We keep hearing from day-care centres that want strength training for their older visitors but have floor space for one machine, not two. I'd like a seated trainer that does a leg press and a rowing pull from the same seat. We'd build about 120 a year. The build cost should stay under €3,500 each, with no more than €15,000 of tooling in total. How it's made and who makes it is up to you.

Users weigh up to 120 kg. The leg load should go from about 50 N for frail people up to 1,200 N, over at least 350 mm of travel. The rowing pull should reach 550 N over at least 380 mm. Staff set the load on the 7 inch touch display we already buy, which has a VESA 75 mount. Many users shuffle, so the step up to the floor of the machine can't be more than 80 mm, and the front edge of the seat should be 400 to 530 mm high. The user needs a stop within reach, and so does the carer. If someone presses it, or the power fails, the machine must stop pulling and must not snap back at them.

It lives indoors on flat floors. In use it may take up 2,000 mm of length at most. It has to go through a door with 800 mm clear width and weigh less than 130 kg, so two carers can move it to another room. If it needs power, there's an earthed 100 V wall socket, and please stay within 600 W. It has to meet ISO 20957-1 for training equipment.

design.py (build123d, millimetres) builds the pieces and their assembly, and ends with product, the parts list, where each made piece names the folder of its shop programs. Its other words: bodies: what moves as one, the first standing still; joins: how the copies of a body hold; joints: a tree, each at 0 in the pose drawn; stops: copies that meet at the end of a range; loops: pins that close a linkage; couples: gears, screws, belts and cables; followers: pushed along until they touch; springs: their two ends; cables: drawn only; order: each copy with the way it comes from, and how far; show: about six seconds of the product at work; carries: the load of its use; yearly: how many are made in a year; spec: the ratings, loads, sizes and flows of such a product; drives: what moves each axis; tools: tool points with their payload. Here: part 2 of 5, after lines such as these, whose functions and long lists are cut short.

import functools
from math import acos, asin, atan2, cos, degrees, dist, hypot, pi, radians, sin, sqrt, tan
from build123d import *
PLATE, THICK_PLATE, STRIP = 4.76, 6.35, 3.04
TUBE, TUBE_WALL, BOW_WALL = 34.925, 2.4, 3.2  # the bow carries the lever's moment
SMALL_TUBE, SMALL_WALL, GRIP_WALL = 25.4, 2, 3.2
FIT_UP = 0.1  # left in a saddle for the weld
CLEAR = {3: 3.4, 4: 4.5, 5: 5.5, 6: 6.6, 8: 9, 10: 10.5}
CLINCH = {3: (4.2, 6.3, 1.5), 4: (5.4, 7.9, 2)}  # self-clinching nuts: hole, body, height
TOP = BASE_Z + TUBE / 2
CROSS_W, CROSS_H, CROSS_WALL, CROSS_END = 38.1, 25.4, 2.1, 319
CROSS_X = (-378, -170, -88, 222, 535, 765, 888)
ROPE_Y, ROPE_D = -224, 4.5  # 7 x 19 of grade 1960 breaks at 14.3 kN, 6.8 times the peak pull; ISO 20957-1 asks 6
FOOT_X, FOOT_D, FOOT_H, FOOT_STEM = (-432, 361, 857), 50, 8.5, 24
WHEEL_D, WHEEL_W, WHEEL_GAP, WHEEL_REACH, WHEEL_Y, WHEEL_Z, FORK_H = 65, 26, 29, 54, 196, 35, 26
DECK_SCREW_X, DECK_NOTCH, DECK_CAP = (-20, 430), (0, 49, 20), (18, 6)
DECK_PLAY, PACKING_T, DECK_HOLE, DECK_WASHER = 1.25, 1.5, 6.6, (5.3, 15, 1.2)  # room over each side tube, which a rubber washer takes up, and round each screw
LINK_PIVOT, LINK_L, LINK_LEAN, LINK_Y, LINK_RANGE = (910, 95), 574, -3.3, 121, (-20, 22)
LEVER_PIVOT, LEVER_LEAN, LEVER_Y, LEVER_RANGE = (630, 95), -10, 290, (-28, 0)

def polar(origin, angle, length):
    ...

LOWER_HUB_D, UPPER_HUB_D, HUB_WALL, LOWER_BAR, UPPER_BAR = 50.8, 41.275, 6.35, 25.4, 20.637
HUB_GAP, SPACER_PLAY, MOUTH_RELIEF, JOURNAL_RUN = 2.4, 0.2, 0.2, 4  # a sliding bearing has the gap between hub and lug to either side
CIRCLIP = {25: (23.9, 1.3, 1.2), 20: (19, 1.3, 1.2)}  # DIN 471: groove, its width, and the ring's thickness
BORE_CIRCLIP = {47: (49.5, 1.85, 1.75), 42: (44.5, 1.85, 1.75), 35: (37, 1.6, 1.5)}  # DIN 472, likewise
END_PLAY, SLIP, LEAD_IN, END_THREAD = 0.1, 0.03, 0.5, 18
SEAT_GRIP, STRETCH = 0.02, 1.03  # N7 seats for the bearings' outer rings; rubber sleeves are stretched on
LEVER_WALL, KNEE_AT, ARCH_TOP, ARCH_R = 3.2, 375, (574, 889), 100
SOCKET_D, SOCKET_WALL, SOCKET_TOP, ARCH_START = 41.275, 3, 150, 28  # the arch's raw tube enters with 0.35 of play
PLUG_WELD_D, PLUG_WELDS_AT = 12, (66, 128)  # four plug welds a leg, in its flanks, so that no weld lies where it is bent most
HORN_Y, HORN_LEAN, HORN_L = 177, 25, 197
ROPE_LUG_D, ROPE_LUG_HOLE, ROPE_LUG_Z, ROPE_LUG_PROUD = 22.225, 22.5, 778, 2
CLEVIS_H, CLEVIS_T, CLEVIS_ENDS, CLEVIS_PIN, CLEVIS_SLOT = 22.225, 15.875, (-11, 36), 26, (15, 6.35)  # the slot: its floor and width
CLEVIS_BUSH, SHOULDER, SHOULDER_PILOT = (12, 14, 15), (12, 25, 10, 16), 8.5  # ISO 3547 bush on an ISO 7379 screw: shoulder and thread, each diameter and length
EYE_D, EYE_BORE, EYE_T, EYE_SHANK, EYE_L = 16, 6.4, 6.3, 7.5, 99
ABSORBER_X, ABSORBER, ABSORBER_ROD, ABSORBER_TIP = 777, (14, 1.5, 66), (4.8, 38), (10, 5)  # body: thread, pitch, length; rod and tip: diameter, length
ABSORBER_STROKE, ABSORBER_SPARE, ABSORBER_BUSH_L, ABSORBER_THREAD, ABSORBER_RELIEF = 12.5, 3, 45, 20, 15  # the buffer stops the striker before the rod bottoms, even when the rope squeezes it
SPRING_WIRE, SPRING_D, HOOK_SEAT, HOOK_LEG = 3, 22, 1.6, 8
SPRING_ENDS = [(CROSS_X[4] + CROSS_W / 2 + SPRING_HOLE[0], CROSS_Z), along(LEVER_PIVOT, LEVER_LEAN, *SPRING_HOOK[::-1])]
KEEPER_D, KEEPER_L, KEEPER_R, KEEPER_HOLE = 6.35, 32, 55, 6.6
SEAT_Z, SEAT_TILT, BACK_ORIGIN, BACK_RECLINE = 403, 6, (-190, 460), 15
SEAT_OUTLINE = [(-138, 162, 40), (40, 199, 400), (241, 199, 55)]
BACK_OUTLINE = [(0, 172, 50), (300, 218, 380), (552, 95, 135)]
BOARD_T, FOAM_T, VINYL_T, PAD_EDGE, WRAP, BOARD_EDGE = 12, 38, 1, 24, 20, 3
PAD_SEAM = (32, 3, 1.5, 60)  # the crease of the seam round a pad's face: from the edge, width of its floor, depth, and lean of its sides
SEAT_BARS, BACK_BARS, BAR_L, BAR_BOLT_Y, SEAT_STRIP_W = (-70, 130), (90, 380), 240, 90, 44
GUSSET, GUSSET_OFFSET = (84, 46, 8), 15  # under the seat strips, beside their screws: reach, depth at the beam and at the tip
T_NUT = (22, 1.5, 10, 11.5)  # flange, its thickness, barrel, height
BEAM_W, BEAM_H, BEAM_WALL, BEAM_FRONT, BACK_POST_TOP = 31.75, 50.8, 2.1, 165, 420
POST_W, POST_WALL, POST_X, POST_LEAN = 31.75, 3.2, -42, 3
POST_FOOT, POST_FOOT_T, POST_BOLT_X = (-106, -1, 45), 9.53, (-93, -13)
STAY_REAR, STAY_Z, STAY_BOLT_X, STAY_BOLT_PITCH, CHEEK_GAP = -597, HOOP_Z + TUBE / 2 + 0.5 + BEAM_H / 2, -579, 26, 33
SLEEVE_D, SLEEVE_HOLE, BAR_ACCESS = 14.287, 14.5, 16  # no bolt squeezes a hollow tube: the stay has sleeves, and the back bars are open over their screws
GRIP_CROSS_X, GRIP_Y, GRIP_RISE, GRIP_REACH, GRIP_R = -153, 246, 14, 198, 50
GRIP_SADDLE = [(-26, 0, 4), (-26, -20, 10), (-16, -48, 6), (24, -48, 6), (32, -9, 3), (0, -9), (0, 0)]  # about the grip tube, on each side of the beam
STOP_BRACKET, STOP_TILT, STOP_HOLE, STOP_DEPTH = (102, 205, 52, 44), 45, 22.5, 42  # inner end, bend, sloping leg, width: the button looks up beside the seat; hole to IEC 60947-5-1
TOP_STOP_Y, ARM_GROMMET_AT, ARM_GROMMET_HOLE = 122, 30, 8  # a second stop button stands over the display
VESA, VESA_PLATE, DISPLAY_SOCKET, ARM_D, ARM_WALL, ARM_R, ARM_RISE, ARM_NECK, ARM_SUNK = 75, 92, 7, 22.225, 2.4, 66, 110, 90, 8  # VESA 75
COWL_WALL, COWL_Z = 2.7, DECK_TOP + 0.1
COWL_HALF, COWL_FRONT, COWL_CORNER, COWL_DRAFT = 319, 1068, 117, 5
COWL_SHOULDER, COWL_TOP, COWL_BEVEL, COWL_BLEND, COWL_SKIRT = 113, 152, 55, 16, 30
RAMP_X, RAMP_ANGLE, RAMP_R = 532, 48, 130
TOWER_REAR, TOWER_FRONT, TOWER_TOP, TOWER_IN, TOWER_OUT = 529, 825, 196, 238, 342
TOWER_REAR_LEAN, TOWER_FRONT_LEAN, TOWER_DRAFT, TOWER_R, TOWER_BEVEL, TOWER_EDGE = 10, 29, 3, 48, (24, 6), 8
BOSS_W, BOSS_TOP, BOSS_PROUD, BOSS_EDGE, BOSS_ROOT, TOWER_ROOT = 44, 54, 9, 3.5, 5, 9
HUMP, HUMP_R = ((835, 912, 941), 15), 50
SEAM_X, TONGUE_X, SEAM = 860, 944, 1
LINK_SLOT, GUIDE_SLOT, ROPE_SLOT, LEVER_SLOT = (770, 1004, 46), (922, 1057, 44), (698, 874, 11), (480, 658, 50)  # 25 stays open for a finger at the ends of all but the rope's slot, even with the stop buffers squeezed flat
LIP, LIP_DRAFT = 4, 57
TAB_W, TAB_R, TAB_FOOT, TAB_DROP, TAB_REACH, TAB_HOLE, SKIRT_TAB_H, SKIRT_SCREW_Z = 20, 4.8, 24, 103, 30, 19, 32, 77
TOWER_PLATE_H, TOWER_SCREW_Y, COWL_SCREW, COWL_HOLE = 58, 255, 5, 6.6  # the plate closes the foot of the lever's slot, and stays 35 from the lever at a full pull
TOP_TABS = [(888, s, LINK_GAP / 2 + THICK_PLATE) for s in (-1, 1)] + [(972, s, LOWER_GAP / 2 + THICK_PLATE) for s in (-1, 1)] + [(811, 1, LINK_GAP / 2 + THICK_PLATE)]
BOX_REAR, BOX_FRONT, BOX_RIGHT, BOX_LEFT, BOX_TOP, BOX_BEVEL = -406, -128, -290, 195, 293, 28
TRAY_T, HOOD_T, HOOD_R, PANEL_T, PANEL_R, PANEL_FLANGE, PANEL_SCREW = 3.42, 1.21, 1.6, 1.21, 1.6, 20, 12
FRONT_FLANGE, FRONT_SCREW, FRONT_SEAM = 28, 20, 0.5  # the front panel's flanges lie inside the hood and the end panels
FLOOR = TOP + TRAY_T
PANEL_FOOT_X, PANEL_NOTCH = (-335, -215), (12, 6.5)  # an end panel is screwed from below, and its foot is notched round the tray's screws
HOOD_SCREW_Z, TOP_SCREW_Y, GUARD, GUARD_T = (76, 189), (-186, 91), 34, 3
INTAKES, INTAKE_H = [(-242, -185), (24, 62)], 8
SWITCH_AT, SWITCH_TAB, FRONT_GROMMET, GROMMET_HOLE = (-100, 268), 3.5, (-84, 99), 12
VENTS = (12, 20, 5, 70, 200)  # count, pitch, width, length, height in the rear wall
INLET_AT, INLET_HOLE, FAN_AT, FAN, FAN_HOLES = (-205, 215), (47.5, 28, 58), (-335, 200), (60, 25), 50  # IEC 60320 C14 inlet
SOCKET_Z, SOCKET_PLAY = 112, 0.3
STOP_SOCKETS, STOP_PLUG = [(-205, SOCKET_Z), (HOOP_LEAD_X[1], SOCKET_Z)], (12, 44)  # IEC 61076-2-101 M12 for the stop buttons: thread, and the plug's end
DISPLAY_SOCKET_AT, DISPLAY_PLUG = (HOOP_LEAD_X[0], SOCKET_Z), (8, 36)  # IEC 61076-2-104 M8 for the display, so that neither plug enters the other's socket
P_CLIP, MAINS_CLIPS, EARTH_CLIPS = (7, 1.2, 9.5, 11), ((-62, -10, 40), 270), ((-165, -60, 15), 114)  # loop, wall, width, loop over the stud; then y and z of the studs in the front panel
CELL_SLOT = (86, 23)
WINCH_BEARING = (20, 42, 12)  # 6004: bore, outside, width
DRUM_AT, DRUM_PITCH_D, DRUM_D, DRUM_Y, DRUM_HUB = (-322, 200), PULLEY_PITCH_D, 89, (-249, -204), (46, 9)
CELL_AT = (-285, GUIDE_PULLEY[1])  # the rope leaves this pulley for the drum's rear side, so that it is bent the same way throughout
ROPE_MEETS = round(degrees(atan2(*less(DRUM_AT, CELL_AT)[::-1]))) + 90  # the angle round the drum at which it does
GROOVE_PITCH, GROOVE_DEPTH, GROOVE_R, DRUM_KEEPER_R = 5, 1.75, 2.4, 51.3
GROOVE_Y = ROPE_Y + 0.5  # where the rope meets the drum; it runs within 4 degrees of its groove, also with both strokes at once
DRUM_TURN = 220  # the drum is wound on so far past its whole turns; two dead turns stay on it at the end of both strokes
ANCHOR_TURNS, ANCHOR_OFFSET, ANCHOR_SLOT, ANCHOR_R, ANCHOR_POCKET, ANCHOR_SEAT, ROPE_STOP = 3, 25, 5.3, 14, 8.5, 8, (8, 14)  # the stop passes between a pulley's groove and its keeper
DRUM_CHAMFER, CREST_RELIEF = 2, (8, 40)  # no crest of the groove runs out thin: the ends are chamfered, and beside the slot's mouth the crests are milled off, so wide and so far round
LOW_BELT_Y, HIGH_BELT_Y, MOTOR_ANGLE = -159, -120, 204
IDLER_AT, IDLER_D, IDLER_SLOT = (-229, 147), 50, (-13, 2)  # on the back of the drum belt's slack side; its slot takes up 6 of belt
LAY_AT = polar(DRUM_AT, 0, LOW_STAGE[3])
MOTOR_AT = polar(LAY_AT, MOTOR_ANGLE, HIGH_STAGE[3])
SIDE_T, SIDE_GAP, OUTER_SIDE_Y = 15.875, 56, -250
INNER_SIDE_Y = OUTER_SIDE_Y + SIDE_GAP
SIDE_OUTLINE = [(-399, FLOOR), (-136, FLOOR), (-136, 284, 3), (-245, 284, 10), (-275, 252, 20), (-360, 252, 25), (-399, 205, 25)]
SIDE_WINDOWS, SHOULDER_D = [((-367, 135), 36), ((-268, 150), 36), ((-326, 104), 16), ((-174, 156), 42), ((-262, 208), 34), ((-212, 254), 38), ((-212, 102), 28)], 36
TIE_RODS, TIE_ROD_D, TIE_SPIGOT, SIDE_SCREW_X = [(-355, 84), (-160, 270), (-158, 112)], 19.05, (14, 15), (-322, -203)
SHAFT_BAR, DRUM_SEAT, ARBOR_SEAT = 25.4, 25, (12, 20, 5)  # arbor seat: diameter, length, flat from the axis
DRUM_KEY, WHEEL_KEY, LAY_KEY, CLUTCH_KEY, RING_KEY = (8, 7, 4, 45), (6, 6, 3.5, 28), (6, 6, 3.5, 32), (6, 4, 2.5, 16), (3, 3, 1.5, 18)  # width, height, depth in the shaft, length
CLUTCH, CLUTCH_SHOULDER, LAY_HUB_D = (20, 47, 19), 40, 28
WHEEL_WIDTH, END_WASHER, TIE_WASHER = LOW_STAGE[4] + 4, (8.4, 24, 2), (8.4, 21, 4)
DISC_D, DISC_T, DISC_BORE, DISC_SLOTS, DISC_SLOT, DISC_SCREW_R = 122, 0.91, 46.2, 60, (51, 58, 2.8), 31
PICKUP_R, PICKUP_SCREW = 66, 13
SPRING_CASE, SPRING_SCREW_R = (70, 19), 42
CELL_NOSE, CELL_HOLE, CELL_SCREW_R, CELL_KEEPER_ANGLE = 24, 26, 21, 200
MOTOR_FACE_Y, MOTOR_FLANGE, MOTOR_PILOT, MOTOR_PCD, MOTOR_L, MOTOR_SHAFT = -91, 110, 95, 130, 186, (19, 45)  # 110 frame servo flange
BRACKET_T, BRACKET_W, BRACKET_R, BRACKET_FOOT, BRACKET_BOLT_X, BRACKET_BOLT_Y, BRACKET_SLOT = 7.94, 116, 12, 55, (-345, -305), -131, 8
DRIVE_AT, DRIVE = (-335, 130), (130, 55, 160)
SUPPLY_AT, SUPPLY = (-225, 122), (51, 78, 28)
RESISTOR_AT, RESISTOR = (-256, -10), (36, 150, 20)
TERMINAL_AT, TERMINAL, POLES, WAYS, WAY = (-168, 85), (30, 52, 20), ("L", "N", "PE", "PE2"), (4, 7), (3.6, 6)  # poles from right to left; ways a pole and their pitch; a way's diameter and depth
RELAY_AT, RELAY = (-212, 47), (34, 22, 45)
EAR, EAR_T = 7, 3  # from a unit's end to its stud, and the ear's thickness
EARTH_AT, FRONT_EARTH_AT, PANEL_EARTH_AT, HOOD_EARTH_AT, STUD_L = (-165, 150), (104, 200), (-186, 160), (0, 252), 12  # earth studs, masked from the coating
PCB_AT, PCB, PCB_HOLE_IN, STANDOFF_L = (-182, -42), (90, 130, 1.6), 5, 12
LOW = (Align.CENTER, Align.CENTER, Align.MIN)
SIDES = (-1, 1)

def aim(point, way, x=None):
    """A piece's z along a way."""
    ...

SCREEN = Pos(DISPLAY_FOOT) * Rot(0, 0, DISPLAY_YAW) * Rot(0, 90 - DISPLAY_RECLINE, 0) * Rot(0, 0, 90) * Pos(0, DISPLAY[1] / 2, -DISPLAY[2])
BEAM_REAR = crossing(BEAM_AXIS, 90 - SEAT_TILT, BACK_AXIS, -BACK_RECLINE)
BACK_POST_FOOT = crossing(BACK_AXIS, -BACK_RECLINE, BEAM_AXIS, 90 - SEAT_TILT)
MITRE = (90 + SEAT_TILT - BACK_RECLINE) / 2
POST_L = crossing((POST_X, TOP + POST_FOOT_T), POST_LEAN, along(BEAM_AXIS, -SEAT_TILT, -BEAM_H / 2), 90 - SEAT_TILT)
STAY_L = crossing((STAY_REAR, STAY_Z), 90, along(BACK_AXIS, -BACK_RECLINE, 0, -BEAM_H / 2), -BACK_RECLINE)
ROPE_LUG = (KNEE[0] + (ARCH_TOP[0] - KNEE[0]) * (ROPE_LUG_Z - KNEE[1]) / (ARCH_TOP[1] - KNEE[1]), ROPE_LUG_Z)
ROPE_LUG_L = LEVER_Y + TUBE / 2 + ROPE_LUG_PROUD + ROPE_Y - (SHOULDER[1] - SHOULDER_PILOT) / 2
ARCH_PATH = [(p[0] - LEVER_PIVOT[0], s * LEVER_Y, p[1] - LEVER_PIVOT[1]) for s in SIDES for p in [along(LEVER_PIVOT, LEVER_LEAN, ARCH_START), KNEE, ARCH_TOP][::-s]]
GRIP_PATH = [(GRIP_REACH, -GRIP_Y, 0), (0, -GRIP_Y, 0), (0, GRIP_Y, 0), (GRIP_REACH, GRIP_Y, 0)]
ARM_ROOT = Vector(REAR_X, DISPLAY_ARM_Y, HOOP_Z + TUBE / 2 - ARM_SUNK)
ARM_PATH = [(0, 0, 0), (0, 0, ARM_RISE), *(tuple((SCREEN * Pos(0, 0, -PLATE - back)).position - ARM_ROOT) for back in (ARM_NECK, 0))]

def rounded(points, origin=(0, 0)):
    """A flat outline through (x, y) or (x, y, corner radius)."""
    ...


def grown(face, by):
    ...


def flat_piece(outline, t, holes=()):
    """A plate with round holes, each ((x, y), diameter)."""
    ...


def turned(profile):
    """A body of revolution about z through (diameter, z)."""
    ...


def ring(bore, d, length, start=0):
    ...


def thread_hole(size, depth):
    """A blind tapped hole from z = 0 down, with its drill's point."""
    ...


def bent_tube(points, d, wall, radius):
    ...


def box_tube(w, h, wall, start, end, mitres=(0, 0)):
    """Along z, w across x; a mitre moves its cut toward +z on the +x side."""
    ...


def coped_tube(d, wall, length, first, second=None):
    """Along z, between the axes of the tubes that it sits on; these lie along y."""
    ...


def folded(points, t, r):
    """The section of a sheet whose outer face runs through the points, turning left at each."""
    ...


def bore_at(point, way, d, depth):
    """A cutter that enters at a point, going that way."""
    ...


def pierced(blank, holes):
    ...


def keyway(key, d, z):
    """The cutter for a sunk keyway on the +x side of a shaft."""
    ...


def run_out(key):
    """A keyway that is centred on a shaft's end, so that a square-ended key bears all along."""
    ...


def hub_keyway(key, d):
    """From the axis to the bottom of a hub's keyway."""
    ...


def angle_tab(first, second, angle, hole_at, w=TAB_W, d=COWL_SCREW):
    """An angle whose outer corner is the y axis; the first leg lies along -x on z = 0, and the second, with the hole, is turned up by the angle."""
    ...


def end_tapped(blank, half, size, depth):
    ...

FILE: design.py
# ================================================================ hand lever
ARCH_HOLES = [((ROPE_LUG[0] - LEVER_PIVOT[0], -LEVER_Y - TUBE / 2, ROPE_LUG[1] - LEVER_PIVOT[1]), (0, 1, 0), ROPE_LUG_HOLE, TUBE)]
SOCKET_HOLES = [((0, SOCKET_D / 2, z), (0, -1, 0), PLUG_WELD_D, SOCKET_D) for z in PLUG_WELDS_AT]
LUG_THREAD = SHOULDER_PILOT + SHOULDER[3] + 3


def make_lever_arch():
    return pierced(bent_tube(ARCH_PATH, TUBE, LEVER_WALL, ARCH_R), ARCH_HOLES)


def make_lever_socket():
    return pierced(coped_tube(SOCKET_D, SOCKET_WALL, SOCKET_TOP, LOWER_HUB_D), SOCKET_HOLES)


def make_horn():
    return coped_tube(SMALL_TUBE, SMALL_WALL, HORN_L, TUBE)


def make_rope_lug():
    """A bar through the lever's right leg. The clevis' screw stands in its counterbore; nothing rubs on the lug itself."""
    with BuildPart() as bar:
        add(ring(0, ROPE_LUG_D, ROPE_LUG_L))
        add([Pos(0, 0, ROPE_LUG_L) * thread_hole(SHOULDER[2], LUG_THREAD), ring(0, SHOULDER[0], SHOULDER_PILOT, ROPE_LUG_L - SHOULDER_PILOT)], mode=Mode.SUBTRACT)
    return bar.part


def make_rope_clevis():
    """About its bush, with the fork for the rope's eye toward +x."""
    (rear, front), (floor, w) = CLEVIS_ENDS, CLEVIS_SLOT
    with BuildPart() as clevis:
        with Locations((rear, 0, 0)):
            Box(front - rear, CLEVIS_H, CLEVIS_T, align=(Align.MIN, Align.CENTER, Align.CENTER))
        with Locations((floor, 0, 0)):
            Box(front, 2 * CLEVIS_H, w, align=(Align.MIN, Align.CENTER, Align.CENTER), mode=Mode.SUBTRACT)
        Hole((CLEVIS_BUSH[1] - SEAT_GRIP) / 2)
        with Locations((CLEVIS_PIN, 0, 0)):
            Hole(EYE_BORE / 2)
    return clevis.part


# ================================================================ seat frame, pads and display arm
POST_MITRES, BEAM_MITRES, BACK_POST_MITRES, STAY_MITRES = (POST_LEAN, SEAT_TILT + POST_LEAN), (-MITRE, 0), (MITRE, 0), (0, BACK_RECLINE)
STAY_HOLES = [((s * STAY_BOLT_PITCH / 2, -BEAM_W / 2, STAY_BOLT_X - STAY_REAR), (0, 1, 0), SLEEVE_HOLE, BEAM_W) for s in SIDES]
BAR_HOLES = [((0, -CROSS_H / 2, s * BAR_BOLT_Y), (0, 1, 0), d, depth) for d, depth in ((CLEAR[8], CROSS_H), (BAR_ACCESS, 2 * CROSS_WALL)) for s in SIDES]


def make_seat_post():
    return box_tube(POST_W, POST_W, POST_WALL, 0, POST_L, POST_MITRES)


def make_post_foot():
    rear, front, w = POST_FOOT
    return flat_piece(rounded([(rear, -w / 2, 4), (front, -w / 2, DECK_NOTCH[2]), (front, w / 2, DECK_NOTCH[2]), (rear, w / 2, 4)]), POST_FOOT_T, [((x, 0), CLEAR[10]) for x in POST_BOLT_X])


def make_seat_beam():
    return box_tube(BEAM_H, BEAM_W, BEAM_WALL, BEAM_REAR, BEAM_FRONT, BEAM_MITRES)


def make_back_post():
    return box_tube(BEAM_H, BEAM_W, BEAM_WALL, BACK_POST_FOOT, BACK_POST_TOP, BACK_POST_MITRES)


def make_back_stay():
    return pierced(box_tube(BEAM_H, BEAM_W, BEAM_WALL, 0, STAY_L, STAY_MITRES), STAY_HOLES)


def make_stay_sleeve():
    return ring(CLEAR[8], SLEEVE_D, CHEEK_GAP)


def make_seat_strip():
    with BuildSketch() as outline:
        RectangleRounded(SEAT_STRIP_W, BAR_L, 5)
    return flat_piece(outline.sketch, THICK_PLATE, [((0, s * BAR_BOLT_Y), CLEAR[8]) for s in SIDES])


def make_seat_gusset():
    """From the beam's side along x, under the strip."""
    reach, root, tip = GUSSET
    return flat_piece(rounded([(0, 0), (reach, 0), (reach, -tip, 3), (tip, -root, 3), (0, -root)]), PLATE)


def make_back_bar():
    return pierced(box_tube(CROSS_W, CROSS_H, CROSS_WALL, -BAR_L / 2, BAR_L / 2), BAR_HOLES)


def make_grip_tube():
    return bent_tube(GRIP_PATH, SMALL_TUBE, GRIP_WALL, GRIP_R)


def make_grip_saddle():
    with BuildSketch() as outline:
        add(rounded(GRIP_SADDLE))
        Circle(SMALL_TUBE / 2 + FIT_UP, mode=Mode.SUBTRACT)
    return flat_piece(outline.sketch, PLATE)


def make_stop_bracket():
    inner, outer, drop, w = STOP_BRACKET
    return angle_tab(outer - inner, drop, STOP_TILT, drop - w / 2, w=w, d=STOP_HOLE)


def pad_outline(half):
    return rounded([(x, -y, r) for x, y, r in half] + half[::-1])


def pad_board(half, bars):
    with BuildPart() as board:
        extrude(pad_outline(half), BOARD_T)
        fillet(board.edges().group_by(Axis.Z)[0], BOARD_EDGE)
        with Locations(*[(x, s * BAR_BOLT_Y, BOARD_T) for x in bars for s in SIDES]):
            CounterBoreHole(T_NUT[2] / 2, T_NUT[0] / 2 + 0.25, T_NUT[1])
    return board.part


def pad_body(half, skin=0, bottom=0):
    """Board and foam as one body; with a skin, the outside of their cover."""
    with BuildPart() as pad:
        extrude(Pos(0, 0, bottom - skin) * grown(pad_outline(half), skin), BOARD_T + FOAM_T - bottom + 2 * skin, dir=(0, 0, 1))
        fillet(pad.edges().group_by(Axis.Z)[-1], PAD_EDGE + skin)
        if not bottom:
            fillet(pad.edges().group_by(Axis.Z)[0], BOARD_EDGE + skin)
        inset, w, deep, lean = PAD_SEAM
        floor, half_w = Pos(0, 0, BOARD_T + FOAM_T + skin - deep), w / 2 - skin * tan(radians(45 - lean / 2))
        outer, inner = (extrude(floor * grown(pad_outline(half), s * half_w - inset), 2 * deep, dir=(0, 0, 1), taper=-s * lean, mode=Mode.PRIVATE) for s in (1, -1))
        add(outer - inner, mode=Mode.SUBTRACT)
    return pad.part


def pad_cover(half):
    """Vinyl, drawn over the foam and turned under the board."""
    with BuildPart() as cover:
        add(pad_body(half, VINYL_T))
        add(pad_body(half), mode=Mode.SUBTRACT)
        extrude(grown(pad_outline(half), -WRAP), 2 * VINYL_T, both=True, mode=Mode.SUBTRACT)
    return cover.part


def make_seat_board():
    return pad_board(SEAT_OUTLINE, SEAT_BARS)


def make_back_board():
    return pad_board(BACK_OUTLINE, BACK_BARS)


def make_seat_foam():
    return pad_body(SEAT_OUTLINE, bottom=BOARD_T)


def make_back_foam():
    return pad_body(BACK_OUTLINE, bottom=BOARD_T)


def make_seat_cover():
    return pad_cover(SEAT_OUTLINE)


def make_back_cover():
    return pad_cover(BACK_OUTLINE)


ARM_GROMMET = SCREEN * aim((0, ARM_D / 2, -PLATE - ARM_GROMMET_AT), (0, -1, 0))
ARM_HOLES = [(tuple(ARM_GROMMET.position - ARM_ROOT), tuple((ARM_GROMMET * Pos(0, 0, 1)).position - ARM_GROMMET.position), ARM_GROMMET_HOLE, 2 * ARM_WALL)]


def make_display_arm():
    return pierced(bent_tube(ARM_PATH, ARM_D, ARM_WALL, ARM_R), ARM_HOLES)


def square(side):
    return [(a * side / 2, b * side / 2) for a in SIDES for b in SIDES]


def make_display_plate():
    """Its tongue carries a stop button, 1030 over the floor."""
    side, tongue = VESA_PLATE / 2, STOP_BRACKET[3] / 2
    half = [(side, -side, 8), (side, side, 8), (tongue, side, 8), (tongue, TOP_STOP_Y + tongue, tongue - 1)]
    return flat_piece(rounded(half + [(-x, *more) for x, *more in half[::-1]]), PLATE, [((0, 0), 16), ((0, TOP_STOP_Y), STOP_HOLE), *((p, CLEAR[4]) for p in square(VESA))])


# ================================================================ cowls
@functools.cache
def cowl_hull(skin):
    """The low body of both cowls; skin 0 is the forming tool, COWL_WALL the outside."""
    lean, axis_x, axis_y = tan(radians(COWL_DRAFT)), COWL_FRONT - COWL_CORNER, COWL_HALF - COWL_CORNER
    shoulder, run = COWL_CORNER - COWL_SHOULDER * lean, 1 / tan(radians(RAMP_ANGLE))
    edge = grown(rounded([(-50, -COWL_SKIRT), (COWL_CORNER + COWL_SKIRT * lean, -COWL_SKIRT), (shoulder, COWL_SHOULDER, COWL_BLEND),
                          (shoulder - COWL_BEVEL, COWL_TOP, COWL_BLEND), (-50, COWL_TOP)]), skin).split(Plane.YZ)
    ramp = grown(rounded([(RAMP_X - COWL_SKIRT * run, -COWL_SKIRT), (2 * COWL_FRONT, -COWL_SKIRT), (2 * COWL_FRONT, COWL_TOP), (RAMP_X + COWL_TOP * run, COWL_TOP, RAMP_R)]), skin)
    with BuildPart() as hull:
        extrude(Plane.XZ.offset(-axis_y) * Pos(axis_x, 0) * edge, 2 * axis_y, dir=(0, -1, 0))
        revolve(Plane.XZ.offset(-axis_y) * Pos(axis_x, 0) * edge, Axis((axis_x, axis_y, 0), (0, 0, 1)), 90)
        extrude(Plane.YZ.offset(axis_x) * Pos(axis_y, 0) * edge, axis_x, dir=(-1, 0, 0))
        mirror(about=Plane.XZ)
        with Locations((0, 0, -COWL_SKIRT - skin)):
            Box(axis_x, 2 * axis_y, COWL_TOP + COWL_SKIRT + 2 * skin, align=(Align.MIN, Align.CENTER, Align.MIN))
        extrude(Plane.XZ * ramp, 2 * COWL_HALF, both=True, mode=Mode.INTERSECT)
    return hull.part


def blended(body, other, radius):
    """Two bodies as one, with a blend in the crease between them above the rim."""
    with BuildPart() as both:
        add([body, other])
        fillet([e for e in new_edges(body, other, combined=both.part) if e.bounding_box().max.Z > 0], radius)
    return both.part


@functools.cache
def cowl_tower(skin):
    """The right tower over the lever's pivot, with its bevelled face and the boss over the pivot bolt."""
    rear, front, deep = tan(radians(TOWER_REAR_LEAN)), tan(radians(TOWER_FRONT_LEAN)), 3 * COWL_SKIRT
    face, back = (Plane((0, -y, 0), x_dir=(1, 0, 0), z_dir=(0, -cos(radians(TOWER_DRAFT)), way * sin(radians(TOWER_DRAFT)))) for y, way in ((TOWER_OUT, 1), (TOWER_IN, -1)))
    outline = rounded([(TOWER_REAR - deep * rear, -deep), (TOWER_FRONT + deep * front, -deep), (TOWER_FRONT - TOWER_TOP * front, TOWER_TOP, TOWER_R), (TOWER_REAR + TOWER_TOP * rear, TOWER_TOP, TOWER_R)])
    standing = lambda edges: [e for e in edges if e.bounding_box().max.Z > 0]
    with BuildPart() as tower:
        extrude(face * outline, 2 * (TOWER_OUT - TOWER_IN), dir=(0, 1, 0))
        split(bisect_by=back)
        outer = tower.faces().sort_by(Axis.Y)[0]
        chamfer(standing(outer.edges()), *TOWER_BEVEL, reference=outer)
        fillet([e for e in standing(tower.edges()) if e.bounding_box().size.Y < 30], TOWER_EDGE)
    with BuildPart() as boss:
        half, flare = BOSS_W / 2, (deep + BOSS_TOP) * tan(radians(TOWER_DRAFT))
        arch = rounded([(-half - flare, -deep), (half + flare, -deep), (half, BOSS_TOP, half - 1), (-half, BOSS_TOP, half - 1)], (-LEVER_PIVOT[0], 0))
        extrude(face.offset(BOSS_PROUD) * arch, -4 * BOSS_PROUD)
        fillet(standing(boss.faces().sort_by(Axis.Y)[0].edges()), BOSS_EDGE)
    return blended(*(body.solid().offset_3d([], skin) if skin else body for body in (tower.part, boss.part)), BOSS_ROOT - skin)


LINK_SLOTS, LEVER_SLOTS, ROPE_SLOTS = [(s * LINK_Y, LINK_SLOT) for s in SIDES], [(s * LEVER_Y, LEVER_SLOT) for s in SIDES], [(ROPE_Y, ROPE_SLOT)]
FRONT_SLOTS = [*LINK_SLOTS, *ROPE_SLOTS, (0, GUIDE_SLOT)]


def slots(table, wider=0):
    with BuildSketch() as sketch:
        for y, (start, end, w) in table:
            with Locations(((start + end) / 2, y)):
                SlotOverall(end - start + 2 * wider, w + 2 * wider)
    return sketch.sketch


def grooves(table, top, skin, over=1):
    """The cutter for the grooves that the slots are cut in."""
    with BuildPart() as cutter:
        extrude(Pos(0, 0, top - LIP + skin) * slots(table, (COWL_WALL - skin) * tan(radians(45 - LIP_DRAFT / 2))), LIP + over, dir=(0, 0, 1), taper=-LIP_DRAFT)
    return cutter.part


@functools.cache
def front_form(skin):
    with BuildPart() as form:
        add(cowl_hull(skin))
        add(grooves(FRONT_SLOTS, COWL_TOP, skin), mode=Mode.SUBTRACT)
    return form.part


@functools.cache
def rear_form(skin):
    """Hull, both towers, and the hump in the tongue between the links."""
    (start, crest, end), high = HUMP
    hump = grown(rounded([(2 * start - crest, -high), (2 * end - crest, -high), (crest, high, HUMP_R)], (0, -COWL_TOP)), skin)
    with BuildPart() as form:
        add(blended(blended(cowl_hull(skin), cowl_tower(skin), TOWER_ROOT - skin), cowl_tower(skin).mirror(Plane.XZ), TOWER_ROOT - skin))
        extrude(Plane.XZ * hump, LINK_Y, both=True)
        add([grooves(LINK_SLOTS, COWL_TOP, skin, high), grooves(ROPE_SLOTS, COWL_TOP, skin), grooves(LEVER_SLOTS, TOWER_TOP, skin)], mode=Mode.SUBTRACT)
    return form.part


def wall_screw(point, way, lean):
    """Where a screw enters a leaning wall whose inside stands on a point of the rim, and the way that its head faces."""
    rise, way = SKIRT_SCREW_Z - COWL_Z, Vector(way)
    out = way * cos(radians(lean)) + Vector(0, 0, sin(radians(lean)))
    return Vector(*point, rise) - way * rise * tan(radians(lean)) + out * COWL_WALL, out


TOP_SCREWS = [(Vector(x, s * (y + TAB_HOLE), COWL_TOP + COWL_WALL), Vector(0, 0, 1)) for x, s, y in TOP_TABS]
FRONT_COWL_SCREWS = TOP_SCREWS[:4] + [wall_screw((CROSS_X[6], s * COWL_HALF), (0, s, 0), COWL_DRAFT) for s in SIDES]
REAR_COWL_SCREWS = TOP_SCREWS[4:] + [wall_screw((TOWER_REAR, s * TOWER_SCREW_Y), (-1, 0, 0), TOWER_REAR_LEAN) for s in SIDES]  # those in the towers


def cowl(form, plan, screws):
    with BuildPart() as shell:
        add(form(COWL_WALL))
        add(form(0), mode=Mode.SUBTRACT)
        extrude(plan, 2 * TOWER_TOP, dir=(0, 0, 1), mode=Mode.INTERSECT)
        add([bore_at(at + out, -out, COWL_HOLE, 2 * COWL_WALL) for at, out in screws], mode=Mode.SUBTRACT)
    return shell.part


def seam_side(shift):
    """All that lies behind the seam, in plan."""
    far = 2 * COWL_HALF
    return rounded([(0, -far), (SEAM_X + shift, -far), (SEAM_X + shift, -LINK_Y), (TONGUE_X + shift, -LINK_Y), (TONGUE_X + shift, LINK_Y), (SEAM_X + shift, LINK_Y), (SEAM_X + shift, far), (0, far)])


def make_rear_cowl():
    with BuildSketch() as plan:
        add(seam_side(-SEAM / 2))
        add(slots(LINK_SLOTS + ROPE_SLOTS + LEVER_SLOTS + [(0, GUIDE_SLOT)]), mode=Mode.SUBTRACT)  # the guide link's slot runs into the tongue
    return cowl(rear_form, plan.sketch, REAR_COWL_SCREWS)


def make_front_cowl():
    with BuildSketch() as plan:
        Rectangle(2 * COWL_FRONT, 3 * COWL_HALF, align=(Align.MIN, Align.CENTER))
        add(seam_side(SEAM / 2), mode=Mode.SUBTRACT)
        add(slots(FRONT_SLOTS), mode=Mode.SUBTRACT)
    return cowl(front_form, plan.sketch, FRONT_COWL_SCREWS)


# ================================================================ box
HOOD_HEM = TOP + 1
HOOD_SECTION = [(BOX_FRONT - FRONT_SEAM, BOX_TOP), (BOX_REAR + BOX_BEVEL, BOX_TOP), (BOX_REAR, BOX_TOP - BOX_BEVEL), (BOX_REAR, HOOD_HEM)]
PANEL_SCREW_Y = (BOX_RIGHT + PANEL_SCREW, BOX_LEFT - PANEL_SCREW)
FRONT_SCREW_X = BOX_FRONT - FRONT_SCREW
HOOD_SCREWS = [((BOX_REAR, y, z), (-1, 0, 0)) for y in PANEL_SCREW_Y for z in HOOD_SCREW_Z] + [((FRONT_SCREW_X, y, BOX_TOP), (0, 0, 1)) for y in TOP_SCREW_Y]
FRONT_SCREWS = [((FRONT_SCREW_X, y, z), (0, s, 0)) for z in HOOD_SCREW_Z for y, s in zip((BOX_RIGHT, BOX_LEFT), SIDES)]
BOX_SCREWS = [(x, y) for y in PANEL_SCREW_Y for x in CROSS_X[:2]]
PANEL_FEET = [(x, y) for y in PANEL_SCREW_Y for x in PANEL_FOOT_X]
SIDE_SCREWS = [(x, y) for y in (OUTER_SIDE_Y - SIDE_T / 2, INNER_SIDE_Y + SIDE_T / 2) for x in SIDE_SCREW_X]
UNITS = [(DRIVE_AT, DRIVE), (SUPPLY_AT, SUPPLY), (RESISTOR_AT, RESISTOR), (TERMINAL_AT, TERMINAL), (RELAY_AT, RELAY)]
UNIT_STUDS = [(x, y + s * (size[1] / 2 + EAR)) for (x, y), size in UNITS for s in SIDES]
PCB_HOLES = [(a * (PCB[0] / 2 - PCB_HOLE_IN), b * (PCB[1] / 2 - PCB_HOLE_IN)) for a in SIDES for b in SIDES]
STANDOFFS = [(PCB_AT[0] + x, PCB_AT[1] + y) for x, y in PCB_HOLES]
PCB_Z = TOP + STANDOFF_L
CLIP_STUDS = [(y, z) for row, z in (MAINS_CLIPS, EARTH_CLIPS) for y in row]


def hood_rear_openings():
    count, pitch, w, length, z = VENTS
    with BuildSketch() as openings:
        with Locations(((BOX_RIGHT + BOX_LEFT) / 2, z)):
            with GridLocations(pitch, 0, count, 1):
                SlotOverall(length, w, rotation=90)
        with Locations(*[(y, z) for y in PANEL_SCREW_Y for z in HOOD_SCREW_Z]):
            Circle(CLEAR[4] / 2)
    return openings.sketch


HOOD_STUD_HOLE = ((BOX_REAR, *HOOD_EARTH_AT), (1, 0, 0), 4, HOOD_T)

def make_hood():
    """Top and back of the box. It carries no fitting, and slides out to the rear under the seat."""
    with BuildPart() as hood:
        extrude(Plane.XZ.offset(-BOX_LEFT) * folded(HOOD_SECTION, HOOD_T, HOOD_R), BOX_LEFT - BOX_RIGHT, dir=(0, -1, 0))
        extrude(Plane.YZ.offset(BOX_REAR) * hood_rear_openings(), 2 * HOOD_T, both=True, mode=Mode.SUBTRACT)
        add([bore_at(*HOOD_STUD_HOLE), *(bore_at(at, (0, 0, -1), CLEAR[4], HOOD_T) for at, _ in HOOD_SCREWS[4:])], mode=Mode.SUBTRACT)
    return hood.part


PANEL_BEND = PANEL_R + PANEL_T
PANEL_REAR, PANEL_FRONT, PANEL_TOP, PANEL_LOW = BOX_REAR + HOOD_T, BOX_FRONT - PANEL_T, BOX_TOP - HOOD_T - 0.2, FLOOR + PANEL_BEND + 1
FRONT_EDGES, FRONT_TOP = (-BOX_LEFT + PANEL_T, -BOX_RIGHT - PANEL_T), BOX_TOP - HOOD_T
INLET_SCREWS = [(INLET_AT[0] + s * INLET_HOLE[2] / 2, INLET_AT[1]) for s in SIDES]
FAN_SCREWS = [(FAN_AT[0] + x, FAN_AT[1] + z) for x, z in square(FAN_HOLES)]


def end_flanges(side):
    """Of each flange: the way that it faces, its outer face, its two ends, its clinch nuts and its notches; then their depth, and that of the nuts."""
    turned_round = lambda *xs: [side * x for x in xs]
    return [((-side, 0), side * PANEL_REAR, (PANEL_LOW, PANEL_TOP - BOX_BEVEL - 1), HOOD_SCREW_Z, ()),
            ((0, -1), FLOOR, sorted(turned_round(PANEL_REAR + PANEL_BEND + 1, PANEL_FRONT - 1)), turned_round(*PANEL_FOOT_X), turned_round(*CROSS_X[:2]))], PANEL_FLANGE, PANEL_SCREW


FRONT_FLANGES = ([((s, 0), edge, (PANEL_LOW, FRONT_TOP - PANEL_BEND - 1), HOOD_SCREW_Z, ()) for s, edge in zip(SIDES, FRONT_EDGES)]
                 + [((0, 1), FRONT_TOP, [edge - s * (PANEL_BEND + 1) for s, edge in zip(SIDES, FRONT_EDGES)], [-y for y in TOP_SCREW_Y], ())], FRONT_FLANGE, FRONT_SCREW)


def on_flange(out, face, run, z=0):
    return Vector(face, run, z) if out[0] else Vector(run, face, z)


def panel_web(side):
    """In x and z, with x reversed on the right; the left one carries inlet, fan and sockets."""
    rear, front, low, bevel = PANEL_REAR + PANEL_BEND, BOX_FRONT - FRONT_SEAM, FLOOR + PANEL_BEND, BOX_BEVEL - PANEL_BEND
    with BuildSketch() as web:
        add(rounded([(side * x, z) for x, z in [(rear, low), (front, low), (front, PANEL_TOP), (rear + bevel, PANEL_TOP), (rear, PANEL_TOP - bevel)]]))
        with Locations((side * PANEL_EARTH_AT[0], PANEL_EARTH_AT[1])):
            Circle(2, mode=Mode.SUBTRACT)
        with Locations(*[(side * FRONT_SCREW_X, z) for z in HOOD_SCREW_Z]):
            Circle(CLEAR[4] / 2, mode=Mode.SUBTRACT)
        if side > 0:
            with Locations(INLET_AT):
                RectangleRounded(*INLET_HOLE[:2], 1, mode=Mode.SUBTRACT)
            for k in range(-3, 4):
                with Locations((FAN_AT[0] + 7.5 * k, FAN_AT[1])):
                    SlotOverall(round(2 * sqrt(28 ** 2 - (7.5 * k) ** 2)), 5, rotation=90, mode=Mode.SUBTRACT)
            for places, d in ((STOP_SOCKETS, STOP_PLUG[0] + SOCKET_PLAY), ([DISPLAY_SOCKET_AT], DISPLAY_PLUG[0] + SOCKET_PLAY), (FAN_SCREWS, CLEAR[4]), (INLET_SCREWS, CLINCH[3][0])):
                with Locations(*places):
                    Circle(d / 2, mode=Mode.SUBTRACT)
    return web.sketch


def front_web():
    """In -y and z, with air intakes, and holes for mains switch, grommet and flush studs."""
    start, end = (edge - s * PANEL_BEND for s, edge in zip(SIDES, FRONT_EDGES))
    with BuildSketch() as web:
        add(rounded([(start, HOOD_HEM), (end, HOOD_HEM), (end, FRONT_TOP - PANEL_BEND), (start, FRONT_TOP - PANEL_BEND)]))
        for a, b in INTAKES:
            add(rounded([(-a, TOP), (-b, TOP), (-b, FLOOR + INTAKE_H, 2), (-a, FLOOR + INTAKE_H, 2)]), mode=Mode.SUBTRACT)
        with Locations((-SWITCH_AT[0], SWITCH_AT[1])):
            Rectangle(19.2, 12.9, mode=Mode.SUBTRACT)  # cut-out for a 21 x 15 rocker switch
        for (y, z), d in ((FRONT_GROMMET, GROMMET_HOLE), *((p, 4) for p in (FRONT_EARTH_AT, *CLIP_STUDS))):
            with Locations((-y, z)):
                Circle(d / 2, mode=Mode.SUBTRACT)
    return web.sketch


def flanged_panel(web, flanges, depth, nut_line):
    """The outside is z = 0, and the flanges turn inward."""
    with BuildPart() as panel:
        extrude(web, PANEL_T, dir=(0, 0, 1))
        for way, face, (start, end), nuts, notches in flanges:
            out, at = Vector(way), functools.partial(on_flange, way, face)
            section = Plane(at(start), x_dir=out, z_dir=out.cross(Vector(0, 0, 1))) * folded([(-PANEL_BEND - 1, 0), (0, 0), (0, depth)], PANEL_T, PANEL_R)
            extrude(section, end - start, dir=at(end) - at(start))
            add([bore_at(at(run, nut_line), -out, CLINCH[4][0], PANEL_T) for run in nuts], mode=Mode.SUBTRACT)
            for run in notches:
                with Locations(at(run, PANEL_NOTCH[1])):
                    Box(PANEL_NOTCH[0], 3 * PANEL_T, depth, align=LOW, mode=Mode.SUBTRACT)
    return panel.part


def make_right_panel():
    return flanged_panel(panel_web(-1), *end_flanges(-1))


def make_left_panel():
    return flanged_panel(panel_web(1), *end_flanges(1))


def make_front_panel():
    return flanged_panel(front_web(), *FRONT_FLANGES)


BRACKET_STUDS = [(x, BRACKET_BOLT_Y) for x in BRACKET_BOLT_X]
TRAY_CLINCHES = [(p, d) for places, d in ((STANDOFFS, CLINCH[3][0]), ([EARTH_AT, *UNIT_STUDS], 4), (BRACKET_STUDS, 6)) for p in places]


def make_tray():
    with BuildSketch() as outline:
        add(rounded([(x, y, 3) for x, y in [(PANEL_REAR + 0.5, BOX_RIGHT), (PANEL_FRONT - 0.5, BOX_RIGHT), (PANEL_FRONT - 0.5, BOX_LEFT), (PANEL_REAR + 0.5, BOX_LEFT)]]))
        with Locations((CELL_AT[0], ROPE_Y)):
            RectangleRounded(*CELL_SLOT, 4, mode=Mode.SUBTRACT)
    return flat_piece(outline.sketch, TRAY_T, TRAY_CLINCHES + [(p, CLEAR[size]) for places, size in ((PANEL_FEET, 4), (BOX_SCREWS, 5), (SIDE_SCREWS, 6)) for p in places])


def make_controller_board():
    with BuildSketch() as outline:
        Rectangle(*PCB[:2])
    return flat_piece(outline.sketch, PCB[2], [(p, 3.2) for p in PCB_HOLES])


# ================================================================ load unit: along the shafts, z is the product's y
SPRING_SCREWS = [polar(DRUM_AT, a, SPRING_SCREW_R) for a in (90, 210, 330)]
CELL_SCREWS = [polar(CELL_AT, a, CELL_SCREW_R) for a in (45, 135, 225, 315)]
PICKUP_SCREWS = [(DRUM_AT[0] + s * PICKUP_SCREW, DRUM_AT[1] - PICKUP_R) for s in SIDES]
CELL_KEEPER = polar(CELL_AT, CELL_KEEPER_ANGLE, KEEPER_R)
DRUM_KEEPERS = [polar(DRUM_AT, a, DRUM_KEEPER_R) for a in (45, 165, 285)]  # dowels 1 over the wound rope keep a slack turn in its groove
DISC_SCREWS = [polar((0, 0), a, DISC_SCREW_R) for a in (60, 180, 300)]
SIDE_THREAD, PICKUP_THREAD = 15, 8.5
WHEEL_Y0, CLUTCH_Y = LOW_BELT_Y - WHEEL_WIDTH / 2, HIGH_BELT_Y - CLUTCH[2] / 2
INNER_RACE = INNER_SIDE_Y + WINCH_BEARING[2]
DRUM_KEY_Y, LAY_KEY_Y, DRUM_SCREW_Y = -218.5, -157, DRUM_Y[1] + DRUM_HUB[1] / 2
DRUM_END, CLUTCH_END = WHEEL_Y0 + WHEEL_WIDTH - LEAD_IN, CLUTCH_Y + CLUTCH[2] - LEAD_IN


def side_blank():
    return flat_piece(rounded(SIDE_OUTLINE), SIDE_T, SIDE_WINDOWS + [(CELL_AT, CELL_HOLE), (DRUM_AT, SHOULDER_D), (LAY_AT, SHOULDER_D)] + [(p, TIE_SPIGOT[0]) for p in TIE_RODS])


def idler_slot():
    with BuildSketch() as slot:
        with Locations((IDLER_AT[0], IDLER_AT[1] + sum(IDLER_SLOT) / 2)):
            SlotCenterToCenter(IDLER_SLOT[1] - IDLER_SLOT[0], CLEAR[8], rotation=90)
    return slot.sketch


def side_plate(inner):
    """Drawn in x and z. The bearing seats open toward the drum: on top of the inner plate, and under the outer one."""
    seat, depth = WINCH_BEARING[1] - SEAT_GRIP, WINCH_BEARING[2]
    face = lambda p: aim((*p, SIDE_T * inner), (0, 0, 1 if inner else -1))
    with BuildPart() as plate:
        add(side_blank())
        cutter = turned([(0, 0), (seat + 2 * LEAD_IN, 0), (seat, -LEAD_IN), (seat, -depth), (0, -depth)])
        add([face(p) * cutter for p in (DRUM_AT, LAY_AT)], mode=Mode.SUBTRACT)
        add([aim((x, FLOOR, SIDE_T / 2), (0, -1, 0)) * thread_hole(6, SIDE_THREAD) for x in SIDE_SCREW_X], mode=Mode.SUBTRACT)
        if inner:
            add([bore_at((*p, 0), (0, 0, 1), d, SIDE_T) for p, d in [(CELL_KEEPER, 6), *((p, 5) for p in CELL_SCREWS)]], mode=Mode.SUBTRACT)
            add([face(p) * thread_hole(3, PICKUP_THREAD) for p in PICKUP_SCREWS], mode=Mode.SUBTRACT)
            extrude(idler_slot(), SIDE_T, mode=Mode.SUBTRACT)
        else:
            add([bore_at((*p, 0), (0, 0, 1), d, SIDE_T) for places, d in ((SPRING_SCREWS, 4), (DRUM_KEEPERS, 6)) for p in places], mode=Mode.SUBTRACT)
    return plate.part


def make_outer_plate():
    return side_plate(False)


def make_inner_plate():
    return side_plate(True)


def make_tie_rod():
    half, spigot = SIDE_GAP / 2 + TIE_SPIGOT[1], TIE_SPIGOT[0] - SLIP
    end = [(TIE_ROD_D, SIDE_GAP / 2), (spigot, SIDE_GAP / 2), (spigot, half - LEAD_IN), (spigot - 2 * LEAD_IN, half), (0, half)]
    return end_tapped(turned(end + [(x, -z) for x, z in end[::-1]]), half, 8, END_THREAD)


def shaft_profile(middle, end, arbor):
    """From the outer end to the driven one: two bearing seats with the drum's seat between them."""
    seat, start, c = WINCH_BEARING[0], OUTER_SIDE_Y - WINCH_BEARING[2] - 1, LEAD_IN
    tail = [(0, start - arbor[1]), (arbor[0] - 2 * c, start - arbor[1]), (arbor[0], start - arbor[1] + c), (arbor[0], start)] if arbor else [(0, start)]
    shoulder = OUTER_SIDE_Y + 2 * END_PLAY
    return tail + [(seat - 2 * c, start), (seat, start + c), (seat, shoulder), (middle, shoulder), (middle, INNER_SIDE_Y), (seat, INNER_SIDE_Y), (seat, end - c), (seat - 2 * c, end), (0, end)]


DRUM_SHAFT, LAY_SHAFT = shaft_profile(DRUM_SEAT - SLIP, DRUM_END, ARBOR_SEAT), shaft_profile(SHAFT_BAR, CLUTCH_END, None)


def make_drum_shaft():
    with BuildPart() as shaft:
        add(turned(DRUM_SHAFT))
        add([keyway(DRUM_KEY, DRUM_SEAT, DRUM_KEY_Y), keyway(run_out(WHEEL_KEY), WINCH_BEARING[0], DRUM_END), Pos(0, 0, DRUM_END) * thread_hole(8, END_THREAD)], mode=Mode.SUBTRACT)
        with Locations((ARBOR_SEAT[2], 0, DRUM_SHAFT[0][1])):
            Box(ARBOR_SEAT[0], ARBOR_SEAT[0], ARBOR_SEAT[1] - 2, align=(Align.MIN, Align.CENTER, Align.MIN), mode=Mode.SUBTRACT)
    return shaft.part


def make_lay_shaft():
    with BuildPart() as shaft:
        add(turned(LAY_SHAFT))
        add([keyway(LAY_KEY, WINCH_BEARING[0], LAY_KEY_Y), keyway(run_out(CLUTCH_KEY), CLUTCH[0], CLUTCH_END), Pos(0, 0, CLUTCH_END) * thread_hole(8, END_THREAD)], mode=Mode.SUBTRACT)
    return shaft.part


def make_shaft_spacer():
    return ring(WINCH_BEARING[0] + SPACER_PLAY, SHAFT_BAR, WHEEL_Y0 - INNER_RACE)


ANCHOR_FLOOR = ANCHOR_OFFSET - ROPE_D / 2
ANCHOR_TURN = -degrees(acos((ANCHOR_FLOOR - ANCHOR_R) / (DRUM_D / 2 - GROOVE_DEPTH - ANCHOR_R)))
ANCHOR_BEND = polar((0, 0), ANCHOR_TURN, DRUM_D / 2 - GROOVE_DEPTH - ANCHOR_R)
ANCHOR_CORNER = (ANCHOR_FLOOR, ANCHOR_BEND[1] + ANCHOR_R * tan(radians(ANCHOR_TURN / 2)))
ANCHOR_MOUTH = polar(ANCHOR_CORNER, ANCHOR_TURN - 90, 2 * ANCHOR_R)
WOUND = round(360 * ANCHOR_TURNS + DRUM_TURN + ROPE_MEETS + ANCHOR_TURN)  # degrees of rope on the drum
GROOVE_ZERO, ANCHOR_Y = (round(GROOVE_Y - GROOVE_PITCH * turn / 360, 2) for turn in (DRUM_TURN + ROPE_MEETS, WOUND))  # where the groove crosses +x, and where the rope leaves it
ANCHOR = aim((ANCHOR_OFFSET, ANCHOR_SEAT, ANCHOR_Y), (0, 1, 0))


def anchor_slot():
    """Seen along the drum's axis; its floor rounds off into the groove's root."""
    return rounded([(ANCHOR_FLOOR, DRUM_D), (DRUM_D, DRUM_D), (DRUM_D, -DRUM_D), (ANCHOR_MOUTH[0], -DRUM_D), ANCHOR_MOUTH, (*ANCHOR_CORNER, ANCHOR_R)])


RELIEF_CORNER = polar((0, 0), ANCHOR_TURN + CREST_RELIEF[1] / 2, (DRUM_D / 2 - GROOVE_DEPTH) / cos(radians(CREST_RELIEF[1] / 2)))
RELIEF_END = polar(RELIEF_CORNER, ANCHOR_TURN + CREST_RELIEF[1] + 90, DRUM_D / 2)


def crest_relief():
    """Seen along the drum's axis; it follows the groove's root, and runs out with the slot's floor."""
    return rounded([RELIEF_END, (DRUM_D, RELIEF_END[1]), (DRUM_D, -DRUM_D), (ANCHOR_MOUTH[0], -DRUM_D), ANCHOR_MOUTH, (*RELIEF_CORNER, DRUM_D / 2 - GROOVE_DEPTH)])


def drilled_seat(bore, d, length):
    """Ends in a drill's point, whose tip is z = 0."""
    return turned([*((x, x / 2 * tan(radians(31))) for x in (bore, d)), (d, length), (bore, length)])


def make_drum():
    """A left-hand groove winds the rope in one layer; its end is laid into an open slot, and its swaged stop drawn into a pocket."""
    (start, end), (hub_d, hub_l) = DRUM_Y, DRUM_HUB
    centre = DRUM_D / 2 - GROOVE_DEPTH + GROOVE_R
    with BuildPart() as groove:
        with BuildLine() as turn:
            Helix(GROOVE_PITCH, GROOVE_PITCH, centre, lefthand=True)
        with BuildSketch(Plane.XZ):
            with Locations((centre, 0)):
                Circle(GROOVE_R)
        sweep(path=turn.line, is_frenet=True)
    with BuildPart() as drum:
        rim = [(DRUM_D - 2 * DRUM_CHAMFER, start), (DRUM_D, start + DRUM_CHAMFER), (DRUM_D, end - DRUM_CHAMFER), (DRUM_D - 2 * DRUM_CHAMFER, end)]
        add(turned([(DRUM_SEAT + 2 * LEAD_IN, start), *rim, (hub_d, end), (hub_d, end + hub_l), (DRUM_SEAT, end + hub_l), (DRUM_SEAT, start + LEAD_IN)]))
        for k in range(round((start - GROOVE_ZERO) / GROOVE_PITCH) - 2, round((end - GROOVE_ZERO) / GROOVE_PITCH) + 1):
            add(Pos(0, 0, GROOVE_ZERO + k * GROOVE_PITCH) * groove.part, mode=Mode.SUBTRACT)
        with Locations((0, 0, start)):
            Box(hub_keyway(DRUM_KEY, DRUM_SEAT), DRUM_KEY[0], end + hub_l - start, align=(Align.MIN, Align.CENTER, Align.MIN), mode=Mode.SUBTRACT)
        add([Pos(*p, end) * thread_hole(3, PICKUP_THREAD) for p in DISC_SCREWS], mode=Mode.SUBTRACT)
        add(ANCHOR * drilled_seat(0, ANCHOR_POCKET, DRUM_D / 2), mode=Mode.SUBTRACT)
        for outline, wide in ((anchor_slot(), ANCHOR_SLOT), (crest_relief(), CREST_RELIEF[0])):
            extrude(Pos(0, 0, ANCHOR_Y) * outline, wide / 2, both=True, mode=Mode.SUBTRACT)
        add(bore_at((hub_d / 2, 0, DRUM_SCREW_Y), (-1, 0, 0), 5, hub_d / 2), mode=Mode.SUBTRACT)
    return drum.part


def make_encoder_disc():
    inner, outer, w = DISC_SLOT
    with BuildSketch() as outline:
        Circle(DISC_D / 2)
        with PolarLocations((inner + outer) / 2, DISC_SLOTS):
            Rectangle(outer - inner, w, mode=Mode.SUBTRACT)
    return flat_piece(outline.sketch, DISC_T, [((0, 0), DISC_BORE), *((p, CLEAR[3]) for p in DISC_SCREWS)])


BRACKET_AXIS = MOTOR_AT[1] - FLOOR
MOTOR_BOLTS = square(MOTOR_PCD / sqrt(2))


def bracket_slots():
    """In the foot, drawn from the motor's face; they let the motor slide to tension its belt."""
    with BuildSketch() as sketch:
        with Locations(*[(x - MOTOR_AT[0], BRACKET_BOLT_Y - MOTOR_FACE_Y) for x in BRACKET_BOLT_X]):
            SlotCenterToCenter(BRACKET_SLOT, CLEAR[6])
    return sketch.sketch


def make_motor_bracket():
    """The motor's face is y = 0 and the foot's underside z = 0."""
    with BuildPart() as bracket:
        extrude(Plane.YZ * folded([(-BRACKET_FOOT, 0), (0, 0), (0, BRACKET_AXIS + BRACKET_W / 2)], BRACKET_T, BRACKET_R), BRACKET_W / 2, both=True)
        extrude(bracket_slots(), BRACKET_T, mode=Mode.SUBTRACT)
        add([bore_at((x, 0, BRACKET_AXIS + z), (0, -1, 0), d, BRACKET_T) for (x, z), d in [((0, 0), MOTOR_PILOT + 0.3), *((p, 8) for p in MOTOR_BOLTS)]], mode=Mode.SUBTRACT)
    return bracket.part


# ================================================================ bought parts
HEXAGON = {4: (7, 2.8), 6: (10, 4), 8: (13, 5.3), 10: (16, 6.4), 12: (15, 3.5), 14: (17, 5)}  # across flats, and height of a bolt's head; 12 is the panel socket's, 14 the shock absorber's
KEY_SIZE = {3: 2, 4: 2.5, 5: 3, 6: 4, 8: 5, 10: 6}


def hexagon(flats, height, z=0):
    with BuildPart() as prism:
        with BuildSketch(Plane.XY.offset(z)):
            RegularPolygon(flats / 2, 6, major_radius=False)
        extrude(amount=height)
    return prism.part


def built(*bodies, cuts=()):
    with BuildPart() as piece:
        add(list(bodies))
        if cuts:
            add(list(cuts), mode=Mode.SUBTRACT)
    return piece.part


def block(x, y, z):
    """A box between three pairs of limits."""
    return Solid.make_box(x[1] - x[0], y[1] - y[0], z[1] - z[0], Plane((x[0], y[0], z[0])))


def shank(size, length):
    return [(size, 0), (size, 0.5 - length), (size - 1, -length), (0, -length)]


def hex_bolt(size, length):
    return built(turned([(0, 0), *shank(size, length)]), hexagon(*HEXAGON[size]))


def cap_screw(size, length):
    head = {3: 5.5, 4: 7, 5: 8.5, 6: 10, 8: 13}[size]
    return built(turned([(0, size), (0.9 * head, size), (head, 0.9 * size), (head, 0), *shank(size, length)]), cuts=[hexagon(KEY_SIZE[size] + 1 - 0.5 * (size < 5), size, 0.45 * size)])


def button_screw(size, length):
    head, high = {3: 5.7, 4: 7.6, 5: 9.5, 6: 10.5, 8: 14, 10: 17.5}[size], 0.55 * size
    return built(turned([(0, high), (0.7 * head, high, 0.5 * size), (head, 0.2 * high), (head, 0), *shank(size, length)]), cuts=[hexagon(KEY_SIZE[size], size, 0.35 * high)])


def make_shoulder_screw():
    d, length, size, threaded = SHOULDER
    return built(turned([(0, 9), (18, 9), (18, 0), (d - SLIP, 0), (d - SLIP, -length), *((x, z - length) for x, z in shank(size, threaded))]), cuts=[hexagon(KEY_SIZE[size], 5, 4)])


def circlip(bearing):
    groove, _, t = CIRCLIP[bearing[0]]
    return built(ring(groove, groove + 5, t), cuts=[block((0, groove), (-1.5, 1.5), (0, t))])


def bore_circlip(bearing):
    groove, _, t = BORE_CIRCLIP[bearing[1]]
    return built(ring(groove - 6.5, groove, t), cuts=[block((0, groove), (-5, 5), (0, t))])


def spherical_ring(bearing, outer):
    """About the ball's centre."""
    bore, outside, inner_w, outer_w, ball = bearing
    with BuildPart() as piece:
        add(ring(bore, outside, outer_w, -outer_w / 2) if outer else ring(bore, outside, inner_w, -inner_w / 2))
        Sphere(ball / 2 + SLIP * outer, mode=Mode.SUBTRACT if outer else Mode.INTERSECT)
    return piece.part


def set_screw(size, length):
    return built(turned([(0, 0), *shank(size, length)]), cuts=[hexagon(size / 2, 2, -2)])


def nut(size, height, collar=0):
    flats = HEXAGON[size][0]
    insert = [ring(size, flats - 1, collar, height)] if collar else []
    return built(hexagon(flats, height), *insert, cuts=[bore_at((0, 0, 0), (0, 0, 1), size, height)])


def bearing_ring(bearing, outer):
    bore, outside, wide = bearing
    race = bore + 0.32 * (outside - bore)
    return ring(race + 0.5, outside, wide) if outer else ring(bore, race, wide)


def parallel_key(key):
    return keyway(key, 2 * key[2], 0)


def square_key(key):
    """Ends at z = 0."""
    return built(block((0, key[1]), (-key[0] / 2, key[0] / 2), (-key[3], 0)))


def make_absorber():
    """Its top is z = 0."""
    d, _, length = ABSORBER
    return built(turned([(0, 0), *shank(d, length)]), cuts=[ring(0, ABSORBER_ROD[0] + 0.1, ABSORBER_ROD[1], -ABSORBER_ROD[1])])


def make_absorber_rod():
    """Sprung right out."""
    (d, length), (tip_d, tip_h) = ABSORBER_ROD, ABSORBER_TIP
    low, top = ABSORBER_STROKE - length, ABSORBER_STROKE + tip_h
    return turned([(0, low), (d, low), (d, ABSORBER_STROKE), (tip_d, ABSORBER_STROKE), (tip_d, top, tip_h - 1), (0, top)])


def make_return_spring():
    """As fitted, along z from the hole in one ear to that in the other; its coils are drawn as a tube."""
    length, r = dist(*SPRING_ENDS), (SPRING_D - SPRING_WIRE) / 2
    bow, coils = HOOK_SEAT + r, HOOK_SEAT + r + HOOK_LEG
    with BuildPart() as spring:
        add(ring(SPRING_D - 2 * SPRING_WIRE, SPRING_D, length - 2 * coils, coils))
        for end, way in ((0, 1), (length, -1)):
            with BuildLine() as hook:
                Line((0, r, end + way * coils), (0, r, end + way * bow))
                ThreePointArc((0, r, end + way * bow), (0, 0, end + way * HOOK_SEAT), (0, -r, end + way * bow))
            with BuildSketch(Plane((0, r, end + way * coils))):
                Circle(SPRING_WIRE / 2 - 0.02)
            sweep(path=hook.line)
    return spring.part


def make_deck_packing():
    """A rubber washer, as it lies on the side tube; the deck squeezes it."""
    wrap = aim((-TUBE / 2, 0, -TUBE / 2), (1, 0, 0)) * ring(TUBE, TUBE + 2 * PACKING_T, TUBE)
    with BuildPart() as packing:
        add(ring(DECK_WASHER[0], 12, 8, -4))
        add(wrap, mode=Mode.INTERSECT)
    return packing.part


def make_deck_cap():
    """Snaps over the washer under a screw's head."""
    d, high = DECK_CAP
    return turned([(0, high), (d, high, 3), (d, 0), (DECK_WASHER[1] - 0.06, 0), (DECK_WASHER[1] - 0.06, high - 1.5), (0, high - 1.5)])


def make_levelling_foot():
    return turned([(0, 0), (FOOT_D, 0), (FOOT_D, FOOT_H - 2, 3), (20, FOOT_H), (10, FOOT_H), (10, FOOT_H + FOOT_STEM), (0, FOOT_H + FOOT_STEM)])


def make_wheel():
    half = [(12.2, WHEEL_W / 2), (22, WHEEL_W / 2), (24, WHEEL_W / 2 - 4), (42, WHEEL_W / 2 - 4), (44, WHEEL_W / 2), (WHEEL_D, WHEEL_W / 2, 7)]
    return turned(half + [(d, -z, *r) for d, z, *r in half[::-1]])
